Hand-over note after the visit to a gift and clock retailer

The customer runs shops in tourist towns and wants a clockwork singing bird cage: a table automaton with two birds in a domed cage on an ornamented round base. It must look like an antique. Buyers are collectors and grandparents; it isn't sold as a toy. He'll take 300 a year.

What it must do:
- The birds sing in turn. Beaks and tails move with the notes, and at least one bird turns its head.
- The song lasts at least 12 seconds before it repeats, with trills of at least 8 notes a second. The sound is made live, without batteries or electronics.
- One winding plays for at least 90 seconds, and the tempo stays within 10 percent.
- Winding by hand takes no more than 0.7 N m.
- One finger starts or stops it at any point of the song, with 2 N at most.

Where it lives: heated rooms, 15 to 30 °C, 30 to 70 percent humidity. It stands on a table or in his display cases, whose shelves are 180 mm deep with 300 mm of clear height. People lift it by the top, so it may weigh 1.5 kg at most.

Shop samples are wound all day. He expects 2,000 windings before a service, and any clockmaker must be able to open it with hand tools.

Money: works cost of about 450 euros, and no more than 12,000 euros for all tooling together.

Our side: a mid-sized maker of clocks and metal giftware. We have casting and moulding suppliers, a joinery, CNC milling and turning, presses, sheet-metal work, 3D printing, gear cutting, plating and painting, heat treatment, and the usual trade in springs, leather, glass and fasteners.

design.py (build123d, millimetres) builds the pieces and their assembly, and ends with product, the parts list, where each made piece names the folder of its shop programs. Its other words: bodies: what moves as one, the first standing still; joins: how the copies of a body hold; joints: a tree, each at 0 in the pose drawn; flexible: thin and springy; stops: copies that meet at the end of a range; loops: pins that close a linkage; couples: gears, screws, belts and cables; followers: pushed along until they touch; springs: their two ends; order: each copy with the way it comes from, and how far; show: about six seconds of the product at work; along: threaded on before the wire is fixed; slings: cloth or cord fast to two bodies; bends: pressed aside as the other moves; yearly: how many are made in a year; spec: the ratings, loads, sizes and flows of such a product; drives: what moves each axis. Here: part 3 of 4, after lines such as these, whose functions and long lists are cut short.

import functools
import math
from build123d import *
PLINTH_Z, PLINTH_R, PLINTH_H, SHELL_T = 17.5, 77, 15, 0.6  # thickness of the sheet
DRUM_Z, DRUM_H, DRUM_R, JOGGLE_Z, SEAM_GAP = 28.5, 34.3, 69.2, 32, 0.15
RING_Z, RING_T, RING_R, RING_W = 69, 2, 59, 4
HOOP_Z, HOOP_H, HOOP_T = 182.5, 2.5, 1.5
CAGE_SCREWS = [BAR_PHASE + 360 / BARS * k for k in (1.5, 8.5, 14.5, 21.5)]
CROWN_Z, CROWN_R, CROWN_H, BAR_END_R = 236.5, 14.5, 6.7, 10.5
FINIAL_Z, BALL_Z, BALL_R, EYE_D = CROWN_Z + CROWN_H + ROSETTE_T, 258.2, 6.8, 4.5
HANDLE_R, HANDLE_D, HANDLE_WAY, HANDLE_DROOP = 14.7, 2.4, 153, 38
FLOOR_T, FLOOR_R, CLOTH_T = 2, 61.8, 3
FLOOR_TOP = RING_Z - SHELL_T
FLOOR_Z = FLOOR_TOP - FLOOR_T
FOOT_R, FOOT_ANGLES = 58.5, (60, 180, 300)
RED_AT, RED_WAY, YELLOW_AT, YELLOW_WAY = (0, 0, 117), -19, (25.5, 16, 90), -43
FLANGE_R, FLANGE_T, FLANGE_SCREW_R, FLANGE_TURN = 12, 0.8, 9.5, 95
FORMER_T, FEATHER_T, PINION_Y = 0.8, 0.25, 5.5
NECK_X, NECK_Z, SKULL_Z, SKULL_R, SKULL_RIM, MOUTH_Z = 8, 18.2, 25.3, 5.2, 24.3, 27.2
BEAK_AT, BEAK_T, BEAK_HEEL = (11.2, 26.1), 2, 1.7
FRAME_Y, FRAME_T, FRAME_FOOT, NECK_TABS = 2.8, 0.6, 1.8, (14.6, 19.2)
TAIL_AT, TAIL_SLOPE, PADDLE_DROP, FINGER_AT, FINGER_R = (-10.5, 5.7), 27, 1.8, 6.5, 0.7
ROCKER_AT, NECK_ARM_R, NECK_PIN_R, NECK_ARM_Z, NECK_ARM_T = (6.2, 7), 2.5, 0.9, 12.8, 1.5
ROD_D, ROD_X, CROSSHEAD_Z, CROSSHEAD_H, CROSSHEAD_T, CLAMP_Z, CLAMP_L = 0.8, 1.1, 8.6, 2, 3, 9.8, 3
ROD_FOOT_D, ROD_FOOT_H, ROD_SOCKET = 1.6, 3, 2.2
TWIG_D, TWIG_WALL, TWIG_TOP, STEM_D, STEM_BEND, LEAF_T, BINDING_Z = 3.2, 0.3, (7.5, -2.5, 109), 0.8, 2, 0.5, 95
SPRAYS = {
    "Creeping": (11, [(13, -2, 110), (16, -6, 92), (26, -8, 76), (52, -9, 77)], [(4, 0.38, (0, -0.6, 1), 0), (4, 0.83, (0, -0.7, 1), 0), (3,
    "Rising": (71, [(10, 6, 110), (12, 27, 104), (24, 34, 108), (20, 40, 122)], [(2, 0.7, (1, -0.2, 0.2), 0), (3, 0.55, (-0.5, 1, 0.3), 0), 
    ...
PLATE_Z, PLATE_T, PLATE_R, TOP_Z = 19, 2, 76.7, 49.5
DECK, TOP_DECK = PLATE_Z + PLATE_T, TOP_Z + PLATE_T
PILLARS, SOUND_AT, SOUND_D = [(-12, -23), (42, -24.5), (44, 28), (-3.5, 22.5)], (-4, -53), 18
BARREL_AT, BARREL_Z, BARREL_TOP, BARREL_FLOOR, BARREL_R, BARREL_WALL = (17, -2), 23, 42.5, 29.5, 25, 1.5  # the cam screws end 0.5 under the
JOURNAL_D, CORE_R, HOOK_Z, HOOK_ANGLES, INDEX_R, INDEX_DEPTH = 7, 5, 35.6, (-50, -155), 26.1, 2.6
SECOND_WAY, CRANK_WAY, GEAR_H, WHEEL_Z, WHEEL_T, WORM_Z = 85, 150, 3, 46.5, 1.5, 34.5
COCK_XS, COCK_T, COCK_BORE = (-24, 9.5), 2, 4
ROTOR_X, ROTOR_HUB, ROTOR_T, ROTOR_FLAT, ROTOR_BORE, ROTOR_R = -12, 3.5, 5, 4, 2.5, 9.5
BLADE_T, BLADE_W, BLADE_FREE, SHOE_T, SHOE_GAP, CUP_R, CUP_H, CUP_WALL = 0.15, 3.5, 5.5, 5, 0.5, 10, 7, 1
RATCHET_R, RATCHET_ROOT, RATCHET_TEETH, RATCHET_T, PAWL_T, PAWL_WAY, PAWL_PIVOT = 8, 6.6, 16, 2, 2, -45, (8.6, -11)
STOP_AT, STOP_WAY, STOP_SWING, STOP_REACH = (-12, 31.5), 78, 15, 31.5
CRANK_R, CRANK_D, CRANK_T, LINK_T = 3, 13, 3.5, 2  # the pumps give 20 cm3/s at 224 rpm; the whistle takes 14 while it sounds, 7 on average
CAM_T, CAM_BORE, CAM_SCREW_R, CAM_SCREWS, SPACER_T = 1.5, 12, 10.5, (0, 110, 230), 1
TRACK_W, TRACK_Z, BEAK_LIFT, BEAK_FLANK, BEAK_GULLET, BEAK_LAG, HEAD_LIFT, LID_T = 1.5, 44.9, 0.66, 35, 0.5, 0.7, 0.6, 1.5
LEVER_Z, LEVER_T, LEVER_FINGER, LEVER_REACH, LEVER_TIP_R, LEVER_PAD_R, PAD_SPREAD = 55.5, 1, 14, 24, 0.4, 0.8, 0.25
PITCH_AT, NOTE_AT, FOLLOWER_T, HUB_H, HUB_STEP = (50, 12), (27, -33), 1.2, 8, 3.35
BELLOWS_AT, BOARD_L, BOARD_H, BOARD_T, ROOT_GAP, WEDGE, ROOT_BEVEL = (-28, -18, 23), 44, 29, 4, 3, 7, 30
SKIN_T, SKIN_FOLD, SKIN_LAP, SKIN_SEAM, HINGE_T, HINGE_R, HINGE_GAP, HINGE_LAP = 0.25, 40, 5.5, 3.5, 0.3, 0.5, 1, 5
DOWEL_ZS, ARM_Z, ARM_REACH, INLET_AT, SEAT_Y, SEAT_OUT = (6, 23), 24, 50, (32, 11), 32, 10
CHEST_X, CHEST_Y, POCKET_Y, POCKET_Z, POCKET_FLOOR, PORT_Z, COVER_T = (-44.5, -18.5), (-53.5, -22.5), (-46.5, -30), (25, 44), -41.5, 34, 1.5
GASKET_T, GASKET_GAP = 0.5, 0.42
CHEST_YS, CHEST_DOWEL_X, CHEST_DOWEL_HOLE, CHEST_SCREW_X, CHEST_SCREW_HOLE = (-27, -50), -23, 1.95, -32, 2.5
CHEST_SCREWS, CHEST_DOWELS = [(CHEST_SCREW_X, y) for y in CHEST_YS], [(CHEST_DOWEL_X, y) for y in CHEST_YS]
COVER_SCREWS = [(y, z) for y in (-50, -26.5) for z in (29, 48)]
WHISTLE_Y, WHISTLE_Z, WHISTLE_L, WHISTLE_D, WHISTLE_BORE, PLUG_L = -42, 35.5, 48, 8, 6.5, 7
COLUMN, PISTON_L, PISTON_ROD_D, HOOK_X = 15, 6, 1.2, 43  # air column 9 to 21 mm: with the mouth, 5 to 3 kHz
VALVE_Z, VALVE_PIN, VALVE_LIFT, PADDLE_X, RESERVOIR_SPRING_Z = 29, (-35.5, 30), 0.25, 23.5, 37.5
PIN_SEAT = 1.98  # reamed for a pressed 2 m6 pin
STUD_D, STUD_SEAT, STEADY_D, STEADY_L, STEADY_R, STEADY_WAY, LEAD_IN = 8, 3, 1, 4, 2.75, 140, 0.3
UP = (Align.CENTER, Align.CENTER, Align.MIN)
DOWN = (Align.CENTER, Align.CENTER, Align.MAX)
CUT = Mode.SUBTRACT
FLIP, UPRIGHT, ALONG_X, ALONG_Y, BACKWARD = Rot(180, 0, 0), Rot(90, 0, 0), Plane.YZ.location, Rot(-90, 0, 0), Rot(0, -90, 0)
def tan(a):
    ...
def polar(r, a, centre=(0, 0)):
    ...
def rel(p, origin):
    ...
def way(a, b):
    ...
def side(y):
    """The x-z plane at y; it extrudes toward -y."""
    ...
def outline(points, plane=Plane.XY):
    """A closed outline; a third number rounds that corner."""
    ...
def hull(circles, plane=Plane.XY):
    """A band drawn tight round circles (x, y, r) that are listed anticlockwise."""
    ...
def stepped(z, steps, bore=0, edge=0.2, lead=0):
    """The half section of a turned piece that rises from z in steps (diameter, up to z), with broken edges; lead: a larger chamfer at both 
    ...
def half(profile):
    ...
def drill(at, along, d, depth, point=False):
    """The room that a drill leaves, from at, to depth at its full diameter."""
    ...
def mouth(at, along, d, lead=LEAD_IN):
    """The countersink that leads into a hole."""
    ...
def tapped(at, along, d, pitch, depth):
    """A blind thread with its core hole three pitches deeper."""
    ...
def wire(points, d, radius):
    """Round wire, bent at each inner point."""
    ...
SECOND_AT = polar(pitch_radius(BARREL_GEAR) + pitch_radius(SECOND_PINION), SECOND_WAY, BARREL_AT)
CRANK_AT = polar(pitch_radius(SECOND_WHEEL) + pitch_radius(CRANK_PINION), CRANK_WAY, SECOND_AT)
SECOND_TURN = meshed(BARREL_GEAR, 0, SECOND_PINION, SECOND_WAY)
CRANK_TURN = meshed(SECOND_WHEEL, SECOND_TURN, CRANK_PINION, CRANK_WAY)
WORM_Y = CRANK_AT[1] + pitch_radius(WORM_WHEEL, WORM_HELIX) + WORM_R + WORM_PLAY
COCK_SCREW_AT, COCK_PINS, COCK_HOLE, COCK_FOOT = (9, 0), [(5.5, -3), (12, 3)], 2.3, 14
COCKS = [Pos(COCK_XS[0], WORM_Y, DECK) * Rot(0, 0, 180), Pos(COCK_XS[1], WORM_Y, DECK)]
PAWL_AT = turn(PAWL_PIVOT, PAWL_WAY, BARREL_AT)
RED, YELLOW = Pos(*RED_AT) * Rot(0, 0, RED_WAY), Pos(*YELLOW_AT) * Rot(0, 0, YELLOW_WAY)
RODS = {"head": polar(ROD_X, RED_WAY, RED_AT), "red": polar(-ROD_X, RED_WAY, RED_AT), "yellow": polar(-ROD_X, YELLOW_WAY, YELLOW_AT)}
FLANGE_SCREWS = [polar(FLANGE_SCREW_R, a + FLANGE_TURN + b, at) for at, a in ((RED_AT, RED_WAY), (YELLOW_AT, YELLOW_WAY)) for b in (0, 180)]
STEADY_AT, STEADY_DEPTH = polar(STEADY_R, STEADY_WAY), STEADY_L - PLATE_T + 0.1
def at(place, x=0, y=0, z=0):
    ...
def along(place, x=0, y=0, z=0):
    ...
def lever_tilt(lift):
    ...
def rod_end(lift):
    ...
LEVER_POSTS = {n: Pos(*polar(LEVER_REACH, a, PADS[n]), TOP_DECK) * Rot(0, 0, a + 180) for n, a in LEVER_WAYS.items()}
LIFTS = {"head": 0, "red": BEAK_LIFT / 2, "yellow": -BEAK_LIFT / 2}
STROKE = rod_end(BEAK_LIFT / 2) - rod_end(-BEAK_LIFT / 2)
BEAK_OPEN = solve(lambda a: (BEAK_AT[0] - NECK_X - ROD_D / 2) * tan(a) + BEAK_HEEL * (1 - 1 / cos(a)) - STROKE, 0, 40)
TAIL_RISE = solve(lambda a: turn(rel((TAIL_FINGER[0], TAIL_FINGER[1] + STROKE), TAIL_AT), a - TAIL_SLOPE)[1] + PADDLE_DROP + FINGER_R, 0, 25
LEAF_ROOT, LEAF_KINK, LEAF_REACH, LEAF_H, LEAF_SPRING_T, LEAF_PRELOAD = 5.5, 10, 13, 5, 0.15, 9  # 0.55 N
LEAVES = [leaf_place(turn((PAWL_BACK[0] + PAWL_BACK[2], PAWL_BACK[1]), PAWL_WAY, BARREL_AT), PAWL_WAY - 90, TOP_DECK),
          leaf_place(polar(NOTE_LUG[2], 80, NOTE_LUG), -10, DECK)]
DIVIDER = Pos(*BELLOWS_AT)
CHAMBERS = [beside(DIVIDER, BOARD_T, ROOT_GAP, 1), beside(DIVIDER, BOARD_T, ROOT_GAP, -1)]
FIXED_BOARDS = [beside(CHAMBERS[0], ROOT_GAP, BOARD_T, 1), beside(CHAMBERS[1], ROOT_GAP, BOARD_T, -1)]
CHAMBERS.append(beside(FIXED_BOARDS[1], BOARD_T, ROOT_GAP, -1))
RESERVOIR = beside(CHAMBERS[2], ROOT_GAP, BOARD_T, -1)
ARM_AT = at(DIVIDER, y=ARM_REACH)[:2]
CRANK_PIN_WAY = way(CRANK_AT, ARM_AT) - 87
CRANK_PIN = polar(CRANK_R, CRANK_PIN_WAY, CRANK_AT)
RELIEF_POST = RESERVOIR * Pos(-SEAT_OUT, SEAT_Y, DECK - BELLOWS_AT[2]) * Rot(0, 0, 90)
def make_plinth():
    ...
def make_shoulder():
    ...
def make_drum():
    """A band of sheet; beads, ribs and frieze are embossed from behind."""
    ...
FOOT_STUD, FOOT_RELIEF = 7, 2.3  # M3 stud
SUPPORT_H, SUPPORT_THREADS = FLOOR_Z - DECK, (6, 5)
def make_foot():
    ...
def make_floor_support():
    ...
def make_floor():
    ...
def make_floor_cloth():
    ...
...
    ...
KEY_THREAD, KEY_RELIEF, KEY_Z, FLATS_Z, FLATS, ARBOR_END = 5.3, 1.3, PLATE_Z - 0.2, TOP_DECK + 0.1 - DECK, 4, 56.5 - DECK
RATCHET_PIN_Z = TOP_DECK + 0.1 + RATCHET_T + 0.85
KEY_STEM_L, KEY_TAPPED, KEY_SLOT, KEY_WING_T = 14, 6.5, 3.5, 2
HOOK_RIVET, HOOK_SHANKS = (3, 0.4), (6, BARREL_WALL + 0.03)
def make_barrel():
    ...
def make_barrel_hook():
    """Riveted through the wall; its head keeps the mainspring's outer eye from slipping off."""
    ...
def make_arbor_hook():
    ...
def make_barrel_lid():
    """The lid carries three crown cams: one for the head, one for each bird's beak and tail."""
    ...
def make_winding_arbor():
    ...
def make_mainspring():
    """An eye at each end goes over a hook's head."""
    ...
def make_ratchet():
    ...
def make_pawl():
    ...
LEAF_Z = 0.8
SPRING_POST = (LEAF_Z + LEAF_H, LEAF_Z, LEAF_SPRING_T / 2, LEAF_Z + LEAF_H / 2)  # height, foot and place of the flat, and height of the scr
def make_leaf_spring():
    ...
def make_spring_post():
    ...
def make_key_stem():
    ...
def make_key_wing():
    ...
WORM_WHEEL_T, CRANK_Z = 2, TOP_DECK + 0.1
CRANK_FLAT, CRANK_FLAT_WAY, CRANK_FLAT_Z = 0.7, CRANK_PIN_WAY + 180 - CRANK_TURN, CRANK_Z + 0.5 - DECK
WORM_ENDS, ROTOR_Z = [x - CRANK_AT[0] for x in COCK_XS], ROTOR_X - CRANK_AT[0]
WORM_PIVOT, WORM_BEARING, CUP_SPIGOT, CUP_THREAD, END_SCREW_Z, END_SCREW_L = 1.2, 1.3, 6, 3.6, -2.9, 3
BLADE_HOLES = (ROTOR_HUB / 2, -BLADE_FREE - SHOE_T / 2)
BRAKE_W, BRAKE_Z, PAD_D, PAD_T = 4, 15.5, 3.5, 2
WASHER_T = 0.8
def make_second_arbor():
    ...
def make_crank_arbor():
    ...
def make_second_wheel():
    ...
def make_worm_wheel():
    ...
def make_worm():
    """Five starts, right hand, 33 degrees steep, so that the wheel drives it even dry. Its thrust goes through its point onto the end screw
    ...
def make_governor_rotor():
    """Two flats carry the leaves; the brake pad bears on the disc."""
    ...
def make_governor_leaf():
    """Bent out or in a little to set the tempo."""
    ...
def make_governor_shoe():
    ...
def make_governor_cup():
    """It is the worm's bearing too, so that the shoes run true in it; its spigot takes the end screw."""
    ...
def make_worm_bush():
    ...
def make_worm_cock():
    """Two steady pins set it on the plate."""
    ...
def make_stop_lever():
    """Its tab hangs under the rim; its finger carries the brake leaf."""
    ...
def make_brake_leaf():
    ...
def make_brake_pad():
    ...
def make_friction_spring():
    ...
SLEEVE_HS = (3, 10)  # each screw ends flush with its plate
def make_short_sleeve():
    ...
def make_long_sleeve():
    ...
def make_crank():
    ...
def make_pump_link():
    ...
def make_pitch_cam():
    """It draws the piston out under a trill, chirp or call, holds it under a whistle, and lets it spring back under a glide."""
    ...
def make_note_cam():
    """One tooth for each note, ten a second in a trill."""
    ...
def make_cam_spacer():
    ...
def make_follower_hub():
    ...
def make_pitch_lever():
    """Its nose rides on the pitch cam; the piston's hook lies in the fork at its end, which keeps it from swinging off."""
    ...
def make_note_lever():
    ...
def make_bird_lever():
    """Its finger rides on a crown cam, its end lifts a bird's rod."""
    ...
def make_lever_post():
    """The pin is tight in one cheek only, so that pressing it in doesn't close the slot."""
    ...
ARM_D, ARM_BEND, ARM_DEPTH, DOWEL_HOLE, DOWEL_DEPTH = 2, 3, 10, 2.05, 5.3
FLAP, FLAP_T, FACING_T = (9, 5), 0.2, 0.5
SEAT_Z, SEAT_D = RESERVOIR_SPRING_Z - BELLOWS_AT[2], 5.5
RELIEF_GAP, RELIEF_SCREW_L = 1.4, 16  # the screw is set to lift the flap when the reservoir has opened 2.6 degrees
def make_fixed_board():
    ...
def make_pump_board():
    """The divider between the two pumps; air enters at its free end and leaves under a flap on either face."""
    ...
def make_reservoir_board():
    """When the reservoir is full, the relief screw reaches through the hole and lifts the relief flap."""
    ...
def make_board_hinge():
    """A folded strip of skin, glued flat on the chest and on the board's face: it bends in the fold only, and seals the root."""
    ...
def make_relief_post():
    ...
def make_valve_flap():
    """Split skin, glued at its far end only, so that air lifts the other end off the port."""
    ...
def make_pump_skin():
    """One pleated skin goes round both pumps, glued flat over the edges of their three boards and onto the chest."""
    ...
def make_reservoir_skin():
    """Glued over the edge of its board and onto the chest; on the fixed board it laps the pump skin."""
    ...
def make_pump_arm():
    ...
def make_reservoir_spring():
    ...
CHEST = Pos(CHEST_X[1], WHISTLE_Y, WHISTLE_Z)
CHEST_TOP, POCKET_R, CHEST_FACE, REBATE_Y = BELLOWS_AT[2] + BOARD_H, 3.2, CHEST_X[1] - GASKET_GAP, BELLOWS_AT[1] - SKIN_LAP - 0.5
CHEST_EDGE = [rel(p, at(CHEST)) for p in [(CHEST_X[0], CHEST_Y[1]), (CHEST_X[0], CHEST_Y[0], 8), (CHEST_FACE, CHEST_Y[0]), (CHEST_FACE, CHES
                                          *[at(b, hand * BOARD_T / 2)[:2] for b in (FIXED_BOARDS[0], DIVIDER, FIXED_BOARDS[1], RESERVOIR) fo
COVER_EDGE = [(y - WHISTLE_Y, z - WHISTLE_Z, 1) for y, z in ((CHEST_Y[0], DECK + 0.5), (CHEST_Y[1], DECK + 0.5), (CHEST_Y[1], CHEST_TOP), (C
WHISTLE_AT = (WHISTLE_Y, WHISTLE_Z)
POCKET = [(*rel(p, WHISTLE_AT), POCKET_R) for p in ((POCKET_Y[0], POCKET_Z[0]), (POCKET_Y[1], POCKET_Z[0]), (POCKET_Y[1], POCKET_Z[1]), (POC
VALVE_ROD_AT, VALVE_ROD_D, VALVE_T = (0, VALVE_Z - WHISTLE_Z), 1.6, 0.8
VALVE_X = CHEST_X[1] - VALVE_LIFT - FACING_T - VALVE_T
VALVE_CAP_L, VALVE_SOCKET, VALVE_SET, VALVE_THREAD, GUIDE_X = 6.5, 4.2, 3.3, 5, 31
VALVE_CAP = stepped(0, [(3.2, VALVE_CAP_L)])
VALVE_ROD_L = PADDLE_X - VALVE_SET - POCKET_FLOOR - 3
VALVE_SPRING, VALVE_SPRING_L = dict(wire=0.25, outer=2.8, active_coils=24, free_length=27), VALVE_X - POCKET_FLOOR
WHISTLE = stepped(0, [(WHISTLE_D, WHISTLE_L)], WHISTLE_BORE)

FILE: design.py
MOUTH_X, MOUTH_R, LIP_ANGLE, WINDWAY = 1.9, 0.75, 35, 0.3
MOUTH = [(5, PLUG_L), (MOUTH_X, PLUG_L, MOUTH_R), (5, PLUG_L + (5 - MOUTH_X) / tan(LIP_ANGLE))]
PLUG, PLUG_PIN_AT = stepped(0.1, [(WHISTLE_BORE - 0.02, PLUG_L)], edge=0.1), (-0.6, 3.2)  # the pin stands off the middle: the plug goes in one way only
PISTON = stepped(0, [(WHISTLE_BORE - 0.04, PISTON_L)])
CAP_HOLE, PISTON_SOCKET, PISTON_ROD_BEND = PISTON_ROD_D + 0.1, 4.2, 2.5
CAP = stepped(-1.5, [(WHISTLE_BORE + 0.04, 0), (WHISTLE_D, 1)], CAP_HOLE)
PISTON_SPRING, PISTON_SPRING_L = dict(wire=0.2, outer=2.6, active_coils=36, free_length=28), WHISTLE_L + CAP[0][1] - PLUG_L - COLUMN - PISTON_L
PISTON_X = CHEST_X[1] + PLUG_L + COLUMN
PISTON_ROD = [(0, 0, 0), (HOOK_X - PISTON_X - 2, 0, 0), (HOOK_X - PISTON_X - 2, 0, DECK + 1.2 - WHISTLE_Z)]
CHEST_HOLES = [  # mouth, direction, diameter and depth of the ports, the dowel holes and the screws' pilot holes
    *[(Vector(x, y, PORT_Z), (0, -1, 0), 2.5, y - POCKET_Y[1] + 1) for x, y, _ in map(at, CHAMBERS)],
    *[(Vector(at(place, z=z)), along(place, y=-1), DOWEL_HOLE, DOWEL_DEPTH) for place in FIXED_BOARDS for z in DOWEL_ZS],
    *[(Vector(*p, DECK), (0, 0, 1), 1.4, 8.5) for p in CHEST_SCREWS], *[(Vector(*p, DECK), (0, 0, 1), CHEST_DOWEL_HOLE, 4.3) for p in CHEST_DOWELS],
    *[(Vector(CHEST_FACE, *p), (-1, 0, 0), 1.4, 8.6) for p in COVER_SCREWS]]


def make_air_chest():
    """About the whistle's foot. Both pumps blow into it through flaps; it stands open to the reservoir."""
    origin = Vector(at(CHEST))
    with BuildPart() as chest:
        extrude(outline(CHEST_EDGE, Plane.XY.offset(DECK - WHISTLE_Z)), CHEST_TOP - DECK)
        extrude(outline(POCKET, Plane.YZ), POCKET_FLOOR - CHEST_X[1], mode=CUT)
        with Locations((0, REBATE_Y + 5 - WHISTLE_Y, BELLOWS_AT[2] - WHISTLE_Z)):  # room for the skin's lower lap
            Box(60, 10, 3, align=DOWN, mode=CUT)
        for start, direction, d, depth in CHEST_HOLES:
            add(drill(start - origin, direction, d, depth, True), mode=CUT)
    return chest.part


def make_chest_cover():
    with BuildPart() as cover:
        extrude(outline(COVER_EDGE), COVER_T)
        Hole(WHISTLE_D / 2 + 0.05)
        with Locations(VALVE_ROD_AT):
            Hole(VALVE_ROD_D / 2 + 0.025)
        with Locations(rel(VALVE_PIN, WHISTLE_AT)):
            Hole(PIN_SEAT / 2)
        with Locations(*[(*rel(p, WHISTLE_AT), COVER_T) for p in COVER_SCREWS]):
            CounterSinkHole(1.15, 2.05, counter_sink_angle=90)
    return cover.part


def make_chest_gasket():
    """Laid in dry, so that the cover comes off with whistle and valve."""
    with BuildPart() as gasket:
        with BuildSketch():
            add(outline(COVER_EDGE))
            add(outline(POCKET), mode=CUT)
            with Locations(*[rel(p, WHISTLE_AT) for p in COVER_SCREWS]):
                Circle(1.15, mode=CUT)
        extrude(amount=GASKET_T)
    return gasket.part


def make_note_valve():
    pin = rel(VALVE_PIN, WHISTLE_AT)
    with BuildPart() as valve:
        extrude(hull([(0, 0, 4), (*VALVE_ROD_AT, 2.5), (*pin, 2.5)]), VALVE_T)
        with Locations(VALVE_ROD_AT):
            Hole(VALVE_ROD_D / 2 + 0.025)
        with Locations(pin):
            Hole(1.15)
    return valve.part


def make_valve_facing():
    return rod(WHISTLE_D, FACING_T)


def make_valve_rod():
    return rod(VALVE_ROD_D, VALVE_ROD_L)


def make_valve_cap():
    with BuildPart() as cap:
        revolve(half(VALVE_CAP))
        add(tapped((0, 0, VALVE_CAP_L), (0, 0, -1), VALVE_ROD_D, 0.35, VALVE_SOCKET), mode=CUT)
    return cap.part


def make_valve_spring():
    return coil(VALVE_SPRING, VALVE_SPRING_L)


def make_rod_guide():
    with BuildPart() as guide:
        extrude(hull([(0, 0, 5.3), (*VALVE_ROD_AT, 2)]), VALVE_T)
        Hole(WHISTLE_D / 2 + 0.05)
        with Locations(VALVE_ROD_AT):
            Hole(VALVE_ROD_D / 2 + 0.1)
    return guide.part


def make_whistle():
    with BuildPart() as whistle:
        revolve(half(WHISTLE))
        extrude(outline(MOUTH, side(0)), 5, both=True, mode=CUT)
        add(drill((PLUG_PIN_AT[0], -WHISTLE_D / 2, PLUG_PIN_AT[1]), (0, 1, 0), 1.5, WHISTLE_D + 1), mode=CUT)
    return whistle.part


def make_whistle_plug():
    """A cross pin holds it with its flat under the mouth, and its end just below the valve's seat."""
    with BuildPart() as plug:
        revolve(half(PLUG))
        with Locations((WHISTLE_BORE / 2 - WINDWAY + 1, 0)):
            Box(2, 6, PLUG_L, align=UP, mode=CUT)
        add(drill((PLUG_PIN_AT[0], -WHISTLE_D / 2, PLUG_PIN_AT[1]), (0, 1, 0), 1.5, WHISTLE_D + 1), mode=CUT)
    return plug.part


def make_piston():
    with BuildPart() as piston:
        revolve(half(PISTON))
        add(drill((0, 0, PISTON_L), (0, 0, -1), PISTON_ROD_D + 0.05, PISTON_SOCKET, True), mode=CUT)
    return piston.part


def make_piston_spring():
    return coil(PISTON_SPRING, PISTON_SPRING_L)


def make_whistle_cap():
    """It guides the rod, so that the lever's push on the hook doesn't cock the piston; the rod is trued to the piston within 0.05 after soldering."""
    with BuildPart() as cap:
        revolve(half(CAP))
        add(mouth((0, 0, CAP[-1][1]), (0, 0, -1), CAP_HOLE), mode=CUT)
    return cap.part


def make_piston_rod():
    return wire(PISTON_ROD, PISTON_ROD_D, PISTON_ROD_BEND)


# ================================================================ standard parts
SCREW_HEADS = {1.6: (3.2, 1, 0.35), 2: (4, 1.3, 0.4), 2.5: (5, 1.5, 0.45)}  # ISO 1580: head across, head high, pitch


def slotted(profile, top, d):
    with BuildPart() as screw:
        revolve(half(profile))
        with Locations((0, 0, top)):
            Box(3 * d, d / 4, d / 4, align=DOWN, mode=CUT)
    return screw.part


def make_pan_screw(d, length):
    across, high, _ = SCREW_HEADS[d]
    return slotted([(0, -length), (d / 2 - 0.2, -length), (d / 2, 0.2 - length), (d / 2, 0), (across / 2, 0), (across / 2, high, 0.7 * high), (0, high)], high, d)


def make_countersunk_screw():
    return slotted([(0, -5), (0.8, -5), (1, -4.8), (1, -1.1), (1.9, -0.2), (1.9, 0), (0, 0)], 0, 2)


WOOD_SCREW_POINT = [(0, -10), (0.1, -10), (1, -7.6)]


def make_wood_screw():
    return slotted([*WOOD_SCREW_POINT, (1, -1), (2, 0), (0, 0)], 0, 2)


def make_chest_screw():
    across, high = 4, 1.4  # DIN 96
    return slotted([*WOOD_SCREW_POINT, (1, 0), (across / 2, 0), (across / 2, high, 0.9 * high), (0, high)], high, 2)


def make_pin(d, length):
    return turned(stepped(0, [(d, length)], edge=d / 10))


def make_set_screw(d, length):
    return turned([(0, -length), (0.38 * d, -length), (d / 2, 0.12 * d - length), (d / 2, 0), (0, 0)])


def make_washer():
    return turned([(2.15, 0), (4.5, 0), (4.5, WASHER_T), (2.15, WASHER_T)])

# ================================================================ assembly
BIRDS = [RED, YELLOW]
RAISED = [RED * Pos(0, 0, STROKE), YELLOW]
HEADS = [bird * Pos(NECK_X, 0) for bird in BIRDS]
TAILS = [bird * Pos(TAIL_AT[0], 0, TAIL_AT[1]) * Rot(0, rise - TAIL_SLOPE, 0) for bird, rise in zip(BIRDS, (TAIL_RISE, 0))]
BEAKS = [bird * Pos(BEAK_AT[0], 0, BEAK_AT[1]) * Rot(0, gape, 0) * UPRIGHT for bird, gape in zip(BIRDS, (BEAK_OPEN, 0))]
BIRD_PINS = [bird * Pos(x, FRAME_Y, z) * UPRIGHT for bird, (x, z) in ((RED, TAIL_AT), (YELLOW, TAIL_AT), (RED, ROCKER_AT))]
ROD_ENDS = {n: Pos(*RODS[n], rod_end(lift)) for n, lift in LIFTS.items()}
LEVERS = {n: place * Pos(0, 0, LEVER_Z - TOP_DECK) for n, place in LEVER_POSTS.items()}
STUDS = [*LEVER_POSTS.values(), *LEAVES, RELIEF_POST]
BARREL_AXIS, STOP, GOVERNOR = Pos(*BARREL_AT), Pos(*STOP_AT, DECK) * Rot(0, 0, STOP_WAY), Plane((CRANK_AT[0], WORM_Y, WORM_Z), (0, -1, 0), (1, 0, 0)).location
ROTOR = GOVERNOR * Pos(0, 0, ROTOR_Z)
WEIGHTS = [ROTOR * Rot(0, 0, a) for a in (0, 180)]
BRAKE = STOP * Pos(STOP_FINGER[0], STOP_FINGER[1] + STOP_T + BLADE_T)
PIVOTS = [Pos(*PAWL_AT, TOP_DECK), Pos(*CRANK_PIN, CRANK_Z + CRANK_T)]
TALL_PIVOTS = [Pos(*p, DECK) for p in (PITCH_AT, NOTE_AT, STOP_AT)]
CRANK = Pos(*CRANK_AT, CRANK_Z) * Rot(0, 0, CRANK_PIN_WAY)
PIPE = Plane(at(CHEST), (0, -1, 0), (1, 0, 0)).location
HANDLE = Pos(0, 0, BALL_Z) * Rot(0, 0, HANDLE_WAY) * Rot(0, HANDLE_DROOP, 0) * Pos(HANDLE_R - 0.7, 0) * Rot(0, 0, -55)
TWIG_FOOT = Rot(0, 0, TWIG_WAY) * Pos(TWIG_GAP, 0, TWIG_Z)
SEAT = RESERVOIR * Pos(-SEAT_OUT, SEAT_Y, SEAT_Z) * ALONG_X
PITCH_Z, NOTE_Z = DECK + HUB_STEP - FOLLOWER_T, DECK + HUB_H - HUB_STEP
LINK_Z = CRANK_Z + CRANK_T + 0.05

if __name__ == "__main__":
    foot, support, pillar, bar, leaf, flange, post_head, claw = make_foot(), make_floor_support(), make_pillar(), make_bar(), make_leaf(), make_post_flange(), make_post_head(), make_claw()
    left_former, right_former, neck, head, eye = make_left_former(), make_right_former(), make_neck(), make_head(), make_eye()
    left_plumage, right_plumage, hackle, hood = make_left_plumage(), make_right_plumage(), make_hackle(), make_crown_feathers()
    feathers, tail_feather, covert = make_flight_feathers(), make_tail_feather(), make_tail_covert()
    bird_frame, spindle, beak, beak_pin, beak_wire, crosshead = make_bird_frame(), make_neck_spindle(), make_lower_beak(), make_beak_pin(), make_beak_wire(), make_crosshead()
    tail_lever, bird_pin, rod_foot, bird_lever, lever_post = make_tail_lever(), make_bird_pin(), make_rod_foot(), make_bird_lever(), make_lever_post()
    cock, short_sleeve, long_sleeve, hub, leaf_spring, spring_post = make_worm_cock(), make_short_sleeve(), make_long_sleeve(), make_follower_hub(), make_leaf_spring(), make_spring_post()
    fixed_board, hinge, flap, chest_screw = make_fixed_board(), make_board_hinge(), make_valve_flap(), make_chest_screw()
    governor_leaf, shoe, sunk_screw, wood_screw, clamp_screw = make_governor_leaf(), make_governor_shoe(), make_countersunk_screw(), make_wood_screw(), make_set_screw(1.6, CLAMP_L)
    m16x25, m16x5, m16x6, m25x6 = make_pan_screw(1.6, 2.5), make_pan_screw(1.6, 5), make_pan_screw(1.6, 6), make_pan_screw(2.5, 6)
    m2x4, m2x5, m2x6, m2x12 = make_pan_screw(2, 4), make_pan_screw(2, 5), make_pan_screw(2, 6), make_pan_screw(2, 12)
    pin_1x4, pin_15x8, pin_2x6, pin_2x8, pin_2x10 = make_pin(STEADY_D, STEADY_L), make_pin(1.5, 8), make_pin(2, 6), make_pin(2, STUD_D), make_pin(2, 10)
    assembly = Compound(children=[
        Pos(0, 0, PLATE_Z) * make_bottom_plate(),  # Bottom plate-1
        Pos(0, 0, PLINTH_Z) * make_plinth(),  # Plinth-1
        Pos(0, 0, DRUM_Z) * make_drum(),  # Drum-1
        Pos(0, 0, FLOOR_TOP) * make_shoulder(),  # Shoulder-1
        *[Pos(*polar(FOOT_R, a)) * foot for a in FOOT_ANGLES],  # Foot
        *[Pos(*polar(FOOT_R, a), DECK) * support for a in FOOT_ANGLES],  # Floor support
        Pos(0, 0, FLOOR_Z) * make_floor(),  # Floor-1
        Pos(0, 0, FLOOR_TOP) * make_floor_cloth(),  # Floor cloth-1
        *[Pos(*polar(FOOT_R, a), FLOOR_TOP) * sunk_screw for a in FOOT_ANGLES],  # Floor screw
        Pos(0, 0, RING_Z) * make_foot_ring(),  # Foot ring-1
        *[Rot(0, 0, a) * Pos(0, 0, RING_Z) * bar for a in BAR_ANGLES],  # Bar
        Pos(0, 0, HOOP_Z + HOOP_H / 2) * Rot(0, 0, 90) * make_hoop(),  # Hoop-1
        Pos(0, 0, CROWN_Z) * make_crown_disc(),  # Crown disc-1
        Pos(0, 0, CROWN_Z + CROWN_H) * make_rosette(),  # Rosette-1
        Pos(0, 0, FINIAL_Z) * Rot(0, 0, HANDLE_WAY) * make_finial(),  # Finial-1
        Pos(0, 0, CROWN_Z - SHELL_T) * make_under_rosette(),  # Under rosette-1
        HANDLE * make_carrying_ring(),  # Carrying ring-1
        *[Pos(*polar(RING_R, a), RING_Z + RING_T) * Rot(0, 0, 2 * a) * m16x5 for a in CAGE_SCREWS],  # Cage screw
        *[Pos(*p, FLOOR_TOP + CLOTH_T + FLANGE_T) * m16x6 for p in FLANGE_SCREWS],  # Flange screw
        *[Pos(*p[:2], FLOOR_TOP) * Rot(0, 0, a) * flange for p, a in ((RED_AT, RED_WAY), (YELLOW_AT, YELLOW_WAY))],  # Post flange
        Pos(*RED_AT[:2], FLOOR_TOP) * make_tall_post(),  # Tall post-1
        Pos(*YELLOW_AT[:2], FLOOR_TOP) * make_short_post(),  # Short post-1
        *[bird * post_head for bird in BIRDS],  # Post head
        *[bird * Rot(0, 0, a) * Pos(0, 0, CLAW_Z) * claw for bird in BIRDS for a in CLAW_WAYS],  # Claw
        TWIG_FOOT * make_twig(),  # Twig-1
        Pos(0, 0, BINDING_Z) * Rot(0, 0, TWIG_WAY) * make_binding(),  # Binding-1
        Pos(*TWIG_TOP) * make_stem("Creeping"),  # Creeping stem-1
        Pos(*TWIG_TOP) * make_stem("Rising"),  # Rising stem-1
        Pos(*TWIG_TOP) * make_stem("Trailing"),  # Trailing stem-1
        Pos(*TWIG_TOP) * make_stem("Fallen"),  # Fallen stem-1
        Pos(*TWIG_TOP) * make_stem("Hanging"),  # Hanging stem-1
        Pos(*TWIG_TOP) * make_stem("Reaching"),  # Reaching stem-1
        *[place * leaf for name in SPRAYS for place in leaf_places(name)],  # Leaf
        *[bird * left_former for bird in BIRDS],  # Left former
        *[bird * right_former for bird in BIRDS],  # Right former
        *[place * neck for place in HEADS],  # Neck
        RED * left_plumage,  # Red left plumage-1
        RED * right_plumage,  # Red right plumage-1
        HEADS[0] * hackle,  # Red hackle-1
        TAILS[0] * covert,  # Red tail covert-1
        YELLOW * left_plumage,  # Yellow left plumage-1
        YELLOW * right_plumage,  # Yellow right plumage-1
        HEADS[1] * hackle,  # Yellow hackle-1
        TAILS[1] * covert,  # Yellow tail covert-1
        *[place * tail_feather for place in TAILS],  # Tail feather
        *[bird * Pos(0, y) * UPRIGHT * feathers for bird in BIRDS for y in (PINION_Y + LEAF_T, -PINION_Y)],  # Flight feathers
        *[place * hood for place in HEADS],  # Crown feathers
        *[place * head for place in HEADS],  # Head
        *[place * socket * eye for place in HEADS for socket in EYES],  # Eye
        *[place * beak for place in BEAKS],  # Lower beak
        *[place * Pos(0, 0, -BEAK_PIN_L / 2) * beak_pin for place in BEAKS],  # Beak pin
        *[bird * bird_frame for bird in BIRDS],  # Bird frame
        *[place * spindle for place in HEADS],  # Neck spindle
        HEADS[0] * Pos(0, 0, HAIR_Z) * make_head_spring(),  # Head spring-1
        HEADS[0] * Pos(0, 0, NECK_ARM_Z) * make_neck_arm(),  # Neck arm-1
        RED * Pos(ROCKER_AT[0], FRAME_Y - 0.1, ROCKER_AT[1]) * UPRIGHT * make_bell_crank(),  # Bell crank-1
        *[place * tail_lever for place in TAILS],  # Tail lever
        *[place * bird_pin for place in BIRD_PINS],  # Bird pin
        *[place * crosshead for place in RAISED],  # Crosshead
        *[place * Pos(-ROD_X - ROD_D / 2 - CLAMP_L, 0, CLAMP_Z) * BACKWARD * clamp_screw for place in RAISED],  # Clamp screw, thread lock
        *[place * Pos(NECK_X, 0, CROSSHEAD_Z) * beak_wire for place in RAISED],  # Beak wire
        ROD_ENDS["head"] * Pos(0, 0, ROD_SET) * Rot(0, 0, RED_WAY) * make_head_rod(),  # Head rod-1
        ROD_ENDS["red"] * Pos(0, 0, ROD_SET) * make_tall_beak_rod(),  # Tall beak rod-1
        ROD_ENDS["yellow"] * Pos(0, 0, ROD_SET) * make_short_beak_rod(),  # Short beak rod-1
        *[place * rod_foot for place in ROD_ENDS.values()],  # Rod foot
        ROD_ENDS["head"] * Pos(0, 0, ROD_FOOT_H) * make_rod_spring("head"),  # Head rod spring-1
        ROD_ENDS["red"] * Pos(0, 0, ROD_FOOT_H) * make_rod_spring("red"),  # Tall rod spring-1
        ROD_ENDS["yellow"] * Pos(0, 0, ROD_FOOT_H) * make_rod_spring("yellow"),  # Short rod spring-1
        *[place * lever_post for place in LEVER_POSTS.values()],  # Lever post
        *[place * Rot(0, -lever_tilt(LIFTS[n]), 0) * UPRIGHT * bird_lever for n, place in LEVERS.items()],  # Bird lever
        *[place * UPRIGHT * Pos(0, 0, -STUD_D / 2) * pin_2x8 for place in LEVERS.values()],  # Lever pin
        *[place * Pos(*STEADY_AT, -PLATE_T) * pin_1x4 for place in STUDS],  # Steady pin
        *[place * Pos(*p, -PLATE_T) * pin_1x4 for place in COCKS for p in COCK_PINS],  # Steady pin
        Pos(CHEST_X[1] + COVER_T - 6, *VALVE_PIN) * ALONG_X * pin_2x6,  # Pin-1
        *[Pos(*p, PLATE_Z) * pin_2x6 for p in CHEST_DOWELS],  # Chest dowel
        *[Pos(*p, DECK) * pillar for p in PILLARS],  # Pillar
        *[Pos(*p, PLATE_Z) * FLIP * m25x6 for p in PILLARS],  # Pillar screw
        *[Pos(*p, TOP_DECK) * m25x6 for p in PILLARS],  # Pillar screw
        BARREL_AXIS * Pos(0, 0, TOP_Z) * make_top_plate(),  # Top plate-1
        Pos(*SOUND_AT, DECK) * make_sound_mesh(),  # Sound mesh-1
        BARREL_AXIS * Pos(0, 0, BARREL_Z) * make_barrel(),  # Barrel-1
        BARREL_AXIS * Pos(0, 0, BARREL_TOP) * make_barrel_lid(),  # Barrel lid-1
        BARREL_AXIS * Pos(INDEX_R, 0, BARREL_TOP + LID_T - STEADY_L) * pin_1x4,  # Index pin-1
        BARREL_AXIS * Pos(0, 0, DECK) * make_winding_arbor(),  # Winding arbor-1
        BARREL_AXIS * Pos(0, 0, HOOK_Z) * make_mainspring(),  # Mainspring-1
        BARREL_AXIS * Rot(0, 0, HOOK_ANGLES[0]) * Pos(CORE_R, 0, HOOK_Z) * ALONG_X * make_arbor_hook(),  # Arbor hook-1
        BARREL_AXIS * Rot(0, 0, HOOK_ANGLES[1]) * Pos(BARREL_R + BARREL_WALL - HOOK_SHANKS[1], 0, HOOK_Z) * BACKWARD * make_barrel_hook(),  # Barrel hook-1
        BARREL_AXIS * Pos(0, 0, BARREL_Z) * make_pitch_cam(),  # Pitch cam-1
        BARREL_AXIS * Pos(0, 0, BARREL_Z + CAM_T) * make_cam_spacer(),  # Cam spacer-1
        BARREL_AXIS * Pos(0, 0, BARREL_Z + CAM_T + SPACER_T) * make_note_cam(),  # Note cam-1
        *[Pos(*polar(CAM_SCREW_R, a, BARREL_AT), BARREL_Z) * FLIP * m2x6 for a in CAM_SCREWS],  # Cam screw, thread lock
        *[place * Pos(*COCK_SCREW_AT, COCK_T) * m2x4 for place in COCKS],  # Cock screw, thread lock
        *[place * Pos(0, 0, SLEEVE_HS[0]) * m2x5 for place in PIVOTS],  # Pivot screw, thread lock
        *[place * short_sleeve for place in PIVOTS],  # Short sleeve
        BARREL_AXIS * Pos(0, 0, DECK + FLATS_Z) * make_ratchet(),  # Ratchet-1
        BARREL_AXIS * Pos(0, 4, RATCHET_PIN_Z) * UPRIGHT * pin_15x8,  # Ratchet pin-1
        Pos(*PAWL_AT, TOP_DECK + 0.05) * Rot(0, 0, PAWL_WAY) * make_pawl(),  # Pawl-1
        *[place * spring_post for place in LEAVES],  # Spring post
        *[place * Pos(0, 0, LEAF_Z) * leaf_spring for place in LEAVES],  # Leaf spring
        *[place * Pos(0, -LEAF_SPRING_T / 2, SPRING_POST[3]) * UPRIGHT * m2x4 for place in LEAVES],  # Spring screw, thread lock
        BARREL_AXIS * Pos(0, 0, KEY_Z) * make_key_stem(),  # Key stem-1
        BARREL_AXIS * Pos(0, 0, KEY_Z - KEY_STEM_L + KEY_SLOT) * UPRIGHT * make_key_wing(),  # Key wing-1
        Pos(*SECOND_AT, DECK) * Rot(0, 0, SECOND_TURN) * make_second_arbor(),  # Second arbor-1
        Pos(*SECOND_AT, WHEEL_Z) * Rot(0, 0, SECOND_TURN) * make_second_wheel(),  # Second wheel-1
        Pos(*CRANK_AT, DECK) * Rot(0, 0, CRANK_TURN) * make_crank_arbor(),  # Crank arbor-1
        Pos(*CRANK_AT, WORM_Z) * Rot(0, 0, 90) * make_worm_wheel(),  # Worm wheel-1
        GOVERNOR * make_worm(),  # Worm-1
        ROTOR * make_governor_rotor(),  # Governor rotor-1
        *[place * Pos(0, ROTOR_FLAT + BLADE_T) * UPRIGHT * governor_leaf for place in WEIGHTS],  # Governor leaf
        *[place * Pos(0, 0, -BLADE_FREE - SHOE_T) * shoe for place in WEIGHTS],  # Governor shoe
        *[place * Pos(0, ROTOR_FLAT, BLADE_HOLES[1]) * UPRIGHT * m16x25 for place in WEIGHTS],  # Leaf screw, thread lock
        *[place * Pos(0, ROTOR_FLAT + BLADE_T, BLADE_HOLES[0]) * ALONG_Y * m16x25 for place in WEIGHTS],  # Leaf screw, thread lock
        BRAKE * Pos(0, 0, BRAKE_SCREW_Z) * ALONG_Y * m16x25,  # Leaf screw, thread lock-5
        GOVERNOR * Pos(0, 0, WORM_ENDS[0]) * make_governor_cup(),  # Governor cup-1
        GOVERNOR * Pos(0, 0, WORM_ENDS[0] + END_SCREW_Z - END_SCREW_L) * FLIP * make_set_screw(2, END_SCREW_L),  # End screw, thread lock-1
        GOVERNOR * Pos(0, 0, WORM_ENDS[1]) * make_worm_bush(),  # Worm bush-1
        *[place * cock for place in COCKS],  # Worm cock
        STOP * make_stop_lever(),  # Stop lever-1
        STOP * Pos(0, 0, STOP_T) * make_washer(),  # Washer-1
        STOP * Pos(0, 0, STOP_T + WASHER_T) * make_friction_spring(),  # Friction spring-1
        BRAKE * UPRIGHT * make_brake_leaf(),  # Brake leaf-1
        BRAKE * Pos(0, 0, BRAKE_Z) * ALONG_Y * make_brake_pad(),  # Brake pad-1
        CRANK * make_crank(),  # Crank-1
        CRANK * Pos(-CRANK_FLAT - 5, 0, CRANK_T / 2) * BACKWARD * make_set_screw(2, 5),  # Set screw, thread lock-1
        Pos(*CRANK_PIN, LINK_Z) * Rot(0, 0, way(CRANK_PIN, ARM_AT)) * make_pump_link(),  # Pump link-1
        Pos(*PITCH_AT, PITCH_Z) * make_pitch_lever(),  # Pitch lever-1
        Pos(*NOTE_AT, NOTE_Z) * make_note_lever(),  # Note lever-1
        *[place * hub for place in (Pos(*PITCH_AT, DECK), Pos(*NOTE_AT, DECK + HUB_H) * FLIP)],  # Follower hub
        *[place * long_sleeve for place in TALL_PIVOTS],  # Long sleeve
        *[place * Pos(0, 0, SLEEVE_HS[1]) * m2x12 for place in TALL_PIVOTS],  # Long screw, thread lock
        CHEST * make_air_chest(),  # Air chest-1
        CHEST * Pos(-(GASKET_GAP + GASKET_T) / 2, 0) * ALONG_X * make_chest_gasket(),  # Chest gasket-1
        CHEST * ALONG_X * make_chest_cover(),  # Chest cover-1
        *[Pos(*p, PLATE_Z) * FLIP * chest_screw for p in CHEST_SCREWS],  # Chest screw
        *[Pos(CHEST_X[1] + COVER_T, *p) * ALONG_X * wood_screw for p in COVER_SCREWS],  # Wood screw
        *[place * fixed_board for place in FIXED_BOARDS],  # Fixed board
        *[place * Pos(0, 5, z) * UPRIGHT * pin_2x10 for place in FIXED_BOARDS for z in DOWEL_ZS],  # Dowel
        DIVIDER * make_pump_board(),  # Pump board-1
        DIVIDER * make_pump_arm(),  # Pump arm-1
        RESERVOIR * make_reservoir_board(),  # Reservoir board-1
        *[place * hinge for place in (DIVIDER, RESERVOIR)],  # Board hinge
        DIVIDER * make_pump_skin(),  # Pump skin-1
        DIVIDER * make_reservoir_skin(),  # Reservoir skin-1
        *[DIVIDER * Pos(x, *INLET_AT) * ALONG_X * flap for x in (BOARD_T / 2, -BOARD_T / 2 - FLAP_T)],  # Valve flap
        *[Pos(at(chamber)[0], POCKET_Y[1], PORT_Z) * UPRIGHT * Rot(0, 0, -90) * flap for chamber in CHAMBERS[:2]],  # Valve flap
        RESERVOIR * Pos(BOARD_T / 2, SEAT_Y, SEAT_Z) * ALONG_X * flap,  # Valve flap-5
        RELIEF_POST * make_relief_post(),  # Relief post-1
        SEAT * make_reservoir_spring(),  # Reservoir spring-1
        RESERVOIR * Pos(BOARD_T / 2 - RELIEF_GAP - RELIEF_SCREW_L, SEAT_Y, SEAT_Z) * BACKWARD * make_pan_screw(2, RELIEF_SCREW_L),  # Relief screw, thread lock-1
        Pos(VALVE_X, *WHISTLE_AT) * ALONG_X * make_note_valve(),  # Note valve-1
        Pos(VALVE_X + VALVE_T, *WHISTLE_AT) * ALONG_X * make_valve_facing(),  # Valve facing-1
        Pos(PADDLE_X - VALVE_SET - VALVE_ROD_L, WHISTLE_Y, VALVE_Z) * ALONG_X * make_valve_rod(),  # Valve rod-1
        Pos(PADDLE_X, WHISTLE_Y, VALVE_Z) * BACKWARD * make_valve_cap(),  # Valve cap-1
        Pos(POCKET_FLOOR, WHISTLE_Y, VALVE_Z) * ALONG_X * make_valve_spring(),  # Valve spring-1
        CHEST * Pos(GUIDE_X, 0) * ALONG_X * make_rod_guide(),  # Rod guide-1
        PIPE * make_whistle(),  # Whistle-1
        PIPE * make_whistle_plug(),  # Whistle plug-1
        PIPE * Pos(PLUG_PIN_AT[0], WHISTLE_D / 2, PLUG_PIN_AT[1]) * UPRIGHT * pin_15x8,  # Plug pin-1
        PIPE * Pos(0, 0, WHISTLE_L) * make_whistle_cap(),  # Whistle cap-1
        PIPE * Pos(0, 0, PLUG_L + COLUMN) * make_piston(),  # Piston-1
        PIPE * Pos(0, 0, PLUG_L + COLUMN + PISTON_L) * make_piston_spring(),  # Piston spring-1
        Pos(PISTON_X + 2, *WHISTLE_AT) * make_piston_rod(),  # Piston rod-1
    ])


# ================================================================ product
def copies(name, *numbers):
    return [f"{name}-{k}" for k in numbers]


def made(material, finish, *names, folder=None, **words):
    return {n: {"folder": folder or n.lower().replace(" ", "_"), "material": material, "finish": finish, **words} for n in names}


def bought_screw(name, d, pitch, length, start=0, finish="steel"):
    return {"bought": name, "material": "steel", "finish": finish, "threads": [{"male": True, "d": d, "pitch": pitch, "from": [0, 0, -start], "to": [0, 0, -length]}]}


def thread(male, d, pitch, a, b):
    return {"male": male, "d": d, "pitch": pitch, "from": [0, 0, a], "to": [0, 0, b]}


def hinge_joint(name, point, axis=(0, 0, 1), on="frame", **words):
    return {"name": name, "type": "hinge", "on": on, "moves": name, "at": point, "axis": axis, **words}


def slide_joint(name, point, axis, low, high):
    return {"name": name, "type": "slide", "on": "frame", "moves": name, "at": point, "axis": axis, "range": [low, high]}


def put(names, toward=(0, 0, 1), travel=30, **words):
    return {"put": [names] if isinstance(names, str) else names, "from": toward, "travel": travel, **words}


def first(name):
    return {"put": [name]}


def wound(name, how="wound"):
    return {"put": [name], "in_place": how}


def bought_feathers(name, finish, grams):
    return {"bought": name, "material": "feather", "finish": f"{finish} fabric", "grams": grams}

def spring_pin(size):
    return {"bought": f"spring pin ISO 8752 {size}", "material": "spring steel", "finish": "steel"}


SHEET, BAR_BRASS, STEEL, STEEL_SHEET = "brass C260", "brass C360", "free-cutting steel 11SMnPb30", "steel DC01"
PATINA, BLACK, DYES = "#5a4f45 paint", "#26221f paint", {"Red": "#a3262a", "Yellow": "#c08a28"}
CAM_SCREW, COCK_SCREW, PIVOT_SCREW, LONG_SCREW, SET_SCREW, CLAMP_SCREW, SPRING_SCREW, LEAF_SCREW, END_SCREW, RELIEF_SCREW = (
    f"{name} screw, thread lock" for name in ("Cam", "Cock", "Pivot", "Long", "Set", "Clamp", "Spring", "Leaf", "End", "Relief"))
BELOW, LEFT, RIGHT = (0, 0, -1), (-1, 0, 0), (1, 0, 0)
STEMS = [f"{name} stem-1" for name in SPRAYS]
LEAVES_ON = [(stem, f"Leaf-{sum(len(s[2]) for s in list(SPRAYS.values())[:n]) + k + 1}", along(place, z=1))
             for n, (name, stem) in enumerate(zip(SPRAYS, STEMS)) for k, place in enumerate(leaf_places(name))]
ROD_NAMES = {"head": ("Head rod-1", "Head rod spring-1"), "red": ("Tall beak rod-1", "Tall rod spring-1"), "yellow": ("Short beak rod-1", "Short rod spring-1")}
LEAF_TIP = (*polar(LEAF_REACH, -LEAF_KINK, (LEAF_ROOT, 0)),)
HEAD_STROKE = rod_end(HEAD_LIFT) - rod_end(0)
BOARDS = ["Fixed board-1", "Pump board-1", "Fixed board-2", "Reservoir board-1"]
FOLD = (BOARD_T / 2 + HINGE_T / 2, HINGE_R, BOARD_H / 2)
STEADIED = [*[(post, "Top plate-1") for post in (*copies("Lever post", 1, 2, 3), "Spring post-1")],
            *[(post, "Bottom plate-1") for post in ("Spring post-2", "Relief post-1", *copies("Worm cock", 1, 1, 2, 2))]]


def bird_joins(k, colour, post):
    formers = [f"{hand} former-{k}" for hand in ("Left", "Right")]
    return [[f"Post flange-{k}", post, "glue"], [post, f"Post head-{k}", "solder"], [f"Post head-{k}", f"Bird frame-{k}", "solder"], [f"Bird pin-{k}", f"Bird frame-{k}", "stake"],
            *[[claw, f"Post head-{k}", "solder"] for claw in copies("Claw", 2 * k - 1, 2 * k)], [f"Crosshead-{k}", f"Beak wire-{k}", "solder"],
            [f"Neck-{k}", f"Neck spindle-{k}", "glue"], [f"Neck-{k}", f"Head-{k}", "glue"], [f"Beak pin-{k}", f"Head-{k}", "glue"],
            *[[eye, f"Head-{k}", "glue"] for eye in copies("Eye", 2 * k - 1, 2 * k)], [*formers, "glue"], *[[former, f"Post head-{k}", "glue"] for former in formers],
            *[[f"{colour} {hand} plumage-1", other, "glue"] for hand, former, n in zip(("left", "right"), formers, (2 * k - 1, 2 * k)) for other in (former, f"Flight feathers-{n}")],
            [f"Tail feather-{k}", f"Tail lever-{k}", "glue"], [f"{colour} tail covert-1", f"Tail feather-{k}", "glue"],
            [f"{colour} hackle-1", f"Neck-{k}", "glue"], [f"Crown feathers-{k}", f"Head-{k}", "glue"]]


def bird_steps(k, colour, post, rods):
    """A bird is built bare on its post; the flange goes on from below, over rods that can be seen."""
    bird = BIRDS[k - 1]
    left, right = along(bird, y=1), along(bird, y=-1)
    hooked = {"put": ["Head rod-1"], "path": [along(bird, y=-0.9), (0, 0, 75)]}
    frame = [{"group": "Red frame", "steps": [first("Bird frame-1"), hooked]}, put("@Red frame", travel=75)] if k == 1 else [put("Bird frame-2", travel=10)]
    head_drive = [put("Bell crank-1", right, 10), put("Bird pin-3", right, 10), put("Neck arm-1", right, 10), put("Head spring-1", travel=6)] if k == 1 else []
    foliage = [put("@foliage", BELOW, 55)] if k == 1 else []
    return [{"group": f"{colour} head", "steps": [first(f"Head-{k}"), put(f"Lower beak-{k}", BELOW, 10), put(f"Beak pin-{k}", left, 12)]},
            {"group": f"{colour} crosshead", "steps": [first(f"Crosshead-{k}"), put(f"{CLAMP_SCREW}-{k}", along(bird, x=-1), 5)]},
            {"group": f"{colour} bird", "steps": [
                first(f"Post head-{k}"), put(post, BELOW, 10), *[put(f"Claw-{2 * k - 1 + n}", along(bird * Rot(0, 0, a), x=1), 8) for n, a in enumerate(CLAW_WAYS)], *frame, *head_drive,
                put(f"Tail lever-{k}", right, 12), put(f"Bird pin-{k}", right, 10), put(f"Neck spindle-{k}", travel=15), put(f"@{colour} crosshead", right, 12), put(f"Beak wire-{k}", travel=20),
                put(ROD_NAMES[rods[-1]][0], travel=75), *foliage, put(f"Post flange-{k}", BELOW, 18), *[wound("Binding-1")] * (k == 1),
                put([ROD_NAMES[n][1] for n in rods], BELOW, 14), *[put(f"Rod foot-{list(RODS).index(n) + 1}", BELOW, 6) for n in rods],
                put(f"Neck-{k}", travel=10), put(f"@{colour} head", travel=12)]}]


def dressing_steps(k, colour):
    bird = BIRDS[k - 1]
    paths = {hand: [along(bird, y=9 * sign), along(bird, x=40, z=25)] for hand, sign in (("Left", 1), ("Right", -1))}
    return [put(f"Tail feather-{k}", along(TAILS[k - 1], z=1), 4), put(f"{colour} tail covert-1", along(TAILS[k - 1], z=1), 4),
            *[{"put": [f"{hand} former-{k}"], "path": path} for hand, path in paths.items()], *[{"put": [f"{colour} {hand.lower()} plumage-1"], "path": path} for hand, path in paths.items()],
            put(copies("Flight feathers", 2 * k - 1, 2 * k), along(bird * Rot(0, 30, 0), z=-1), 5), wound(f"{colour} hackle-1"), put(f"Crown feathers-{k}", travel=8),
            *[put(f"Eye-{2 * k - 1 + n}", along(HEADS[k - 1] * socket, z=1), 5) for n, socket in enumerate(EYES)]]


product = {
    "name": "Clockwork singing bird cage automaton",
    "yearly": 300,
    "pieces": {
        **made(SHEET, PATINA, "Plinth", "Drum", "Shoulder", "Foot ring", "Bar", "Hoop", "Rosette", "Under rosette", "Carrying ring"),
        **made(BAR_BRASS, PATINA, "Crown disc", threads=[thread(False, 4, 0.7, 0, CROWN_H)]),
        **made(BAR_BRASS, PATINA, "Finial", threads=[thread(True, 4, 0.7, -FINIAL_STUD, -FINIAL_RELIEF)]),
        **made(BAR_BRASS, PATINA, "Foot", threads=[thread(True, 3, 0.5, PLATE_Z + 0.9, PLATE_Z + FOOT_STUD)]),
        **made(BAR_BRASS, "#8b857c paint", "Post flange"),
        **made(SHEET, BLACK, "Tall post", "Short post", "Claw", "Lower beak"),
        **made(SHEET, BLACK, "Binding", flexible=True),
        **made(BAR_BRASS, BLACK, "Post head"),
        **made(SHEET, "#5b4330 paint", "Twig", *[name[:-2] for name in STEMS]),
        **made("fabric", "#85837b fabric", "Leaf"),
        **made("felt", "#a8938d felt", "Floor cloth"),
        **made("resin", "#3d3835 plastic", "Left former", "Right former", "Neck"),
        **made("resin", "#3d3835 paint", "Head"),
        **{f"{colour} {part}": bought_feathers(f"{kind}, dyed {colour.lower()}", dye, grams) for colour, dye in DYES.items() for part, kind, grams in (
            ("left plumage", "hen hackle feathers 15 to 25 mm", 0.15), ("right plumage", "hen hackle feathers 15 to 25 mm", 0.15),
            ("hackle", "hackle feather fringe on tape", 0.05), ("tail covert", "hen saddle feather tips 15 mm", 0.03))},
        "Crown feathers": bought_feathers("hen hackle feathers 10 mm, natural dun", "#4a433e", 0.02),
        "Tail feather": bought_feathers("hen tail feather tip 25 mm, natural grey", "#6b6663", 0.02),
        "Flight feathers": bought_feathers("hen wing feather tip 20 mm, dyed black", "#2a2626", 0.02),
        **made(SHEET, "brass", "Bottom plate", "Top plate", "Bird frame", "Tail lever", "Bell crank", "Neck arm", "Crosshead", "Pitch cam", "Note cam", "Cam spacer", "Key wing",
               "Worm cock", "Pump link", "Stop lever", "Chest cover", "Note valve", "Rod guide"),
        **made(BAR_BRASS, "brass", "Pillar", "Barrel", "Barrel lid", "Second wheel", "Crank", "Rod foot", "Lever post", "Spring post", "Relief post", "Follower hub",
               "Governor rotor", "Governor cup", "Whistle", "Whistle plug", "Whistle cap", "Piston"),
        **made(BAR_BRASS, "brass", "Key stem", threads=[thread(False, 4, 0.7, 0, -KEY_TAPPED)]),
        **made(BAR_BRASS, "brass", "Valve cap", threads=[thread(False, VALVE_ROD_D, 0.35, VALVE_CAP_L, VALVE_CAP_L - VALVE_SOCKET)]),
        **made(SHEET, "brass", "Neck spindle", set=True),
        **made("phosphor bronze", "bronze", "Worm wheel", "Worm bush"),
        **made(STEEL, "blackened steel", "Floor support", threads=[thread(False, 3, 0.5, 0, SUPPORT_THREADS[0]), thread(False, 2, 0.4, SUPPORT_H, SUPPORT_H - SUPPORT_THREADS[1])]),
        **made("alloy steel 42CrMo4", "steel", "Winding arbor", threads=[thread(True, 4, 0.7, KEY_Z - KEY_THREAD - DECK, KEY_Z - KEY_RELIEF - DECK)]),
        **made("alloy steel 42CrMo4", "steel", "Arbor hook"),
        **made(STEEL, "steel", "Second arbor", "Crank arbor", "Short sleeve", "Long sleeve"),
        **made("cold-heading steel C10C", "steel", "Bird pin", "Barrel hook", set=True),
        **made("tool steel O1", "steel", "Worm"),
        **made("mild steel S235", "blackened steel", "Governor shoe"),
        **made("aluminium 5052-H32", "aluminium", "Floor"),
        **made("steel C45", "blackened steel", "Ratchet", "Pawl", "Bird lever"),
        **made("steel C45", "steel", "Pitch lever"),
        **made(STEEL_SHEET, "steel", "Note lever"),
        **made("spring steel", "steel", "Beak pin", "Beak wire", "Head rod", "Tall beak rod", "Short beak rod", "Piston rod"),
        **made("stainless steel 304", "steel", "Pump arm"),
        **made(SHEET, "brass", "Valve rod", threads=[thread(True, VALVE_ROD_D, 0.35, VALVE_ROD_L - VALVE_THREAD, VALVE_ROD_L)]),
        **made("spring steel", "steel", "Head rod spring", "Tall rod spring", "Short rod spring", "Head spring", "Piston spring", "Reservoir spring", "Valve spring", "Friction spring"),
        **made("spring steel", "steel", "Leaf spring", "Governor leaf", "Brake leaf", flexible=True),
        **made("maple", "maple", "Fixed board", "Pump board", "Reservoir board"),
        **made("maple", "#e0a818 paint", "Air chest"),
        **made("leather", "#eadbc4 leather", "Board hinge", "Valve flap", "Valve facing", "Chest gasket", "Brake pad", "Pump skin", "Reservoir skin"),
        "Mainspring": {"bought": "clock mainspring 12 x 0.45 x 2600, eye ends, 0.6 N m", "material": "spring steel", "finish": "blackened steel", "grams": 110, "flexible": True},
        "Sound mesh": {"bought": "woven brass wire mesh 1.3 x 0.5, disc 22", "material": "brass", "finish": "brass", "grams": 0.7},
        "Eye": {"bought": "glass bird's eye 2 mm, flat back", "material": "glass", "finish": "#15110e glass", "grams": 0.01},
        "Cage screw": bought_screw("slotted pan head screw ISO 1580 M1.6x5", 1.6, 0.35, 5, finish="blackened steel"),
        "Flange screw": bought_screw("slotted pan head screw ISO 1580 M1.6x6", 1.6, 0.35, 6, finish="blackened steel"),
        LEAF_SCREW: bought_screw("slotted pan head screw ISO 1580 M1.6x2.5", 1.6, 0.35, 2.5),
        **{name: bought_screw(f"slotted pan head screw ISO 1580 M2x{length}", 2, 0.4, length)
           for name, length in ((COCK_SCREW, 4), (SPRING_SCREW, 4), (PIVOT_SCREW, 5), (CAM_SCREW, 6), (LONG_SCREW, 12), (RELIEF_SCREW, RELIEF_SCREW_L))},
        "Pillar screw": bought_screw("slotted pan head screw ISO 1580 M2.5x6", 2.5, 0.45, 6),
        "Floor screw": bought_screw("slotted countersunk screw ISO 2009 M2x5", 2, 0.4, 5, 1.2),
        "Chest screw": bought_screw("slotted round head wood screw DIN 96 2x10", 2, -0.9, 10),
        "Wood screw": {"bought": "WOOD 2x10"}, "Washer": {"bought": "ISO7089 M4"},
        SET_SCREW: {"bought": "ISO4026 M2x5"}, END_SCREW: {"bought": f"ISO4026 M2x{END_SCREW_L}"}, CLAMP_SCREW: {"bought": f"ISO4026 M1.6x{CLAMP_L}"},
        "Pin": {"bought": "ISO2338 2x6"}, "Chest dowel": {"bought": "ISO2338 2x6"}, "Lever pin": {"bought": "ISO2338 2x8"}, "Dowel": {"bought": "ISO2338 2x10"},
        "Index pin": spring_pin("1x4"), "Steady pin": spring_pin("1x4"), "Ratchet pin": spring_pin("1.5x8"), "Plug pin": spring_pin("1.5x8"),
    },
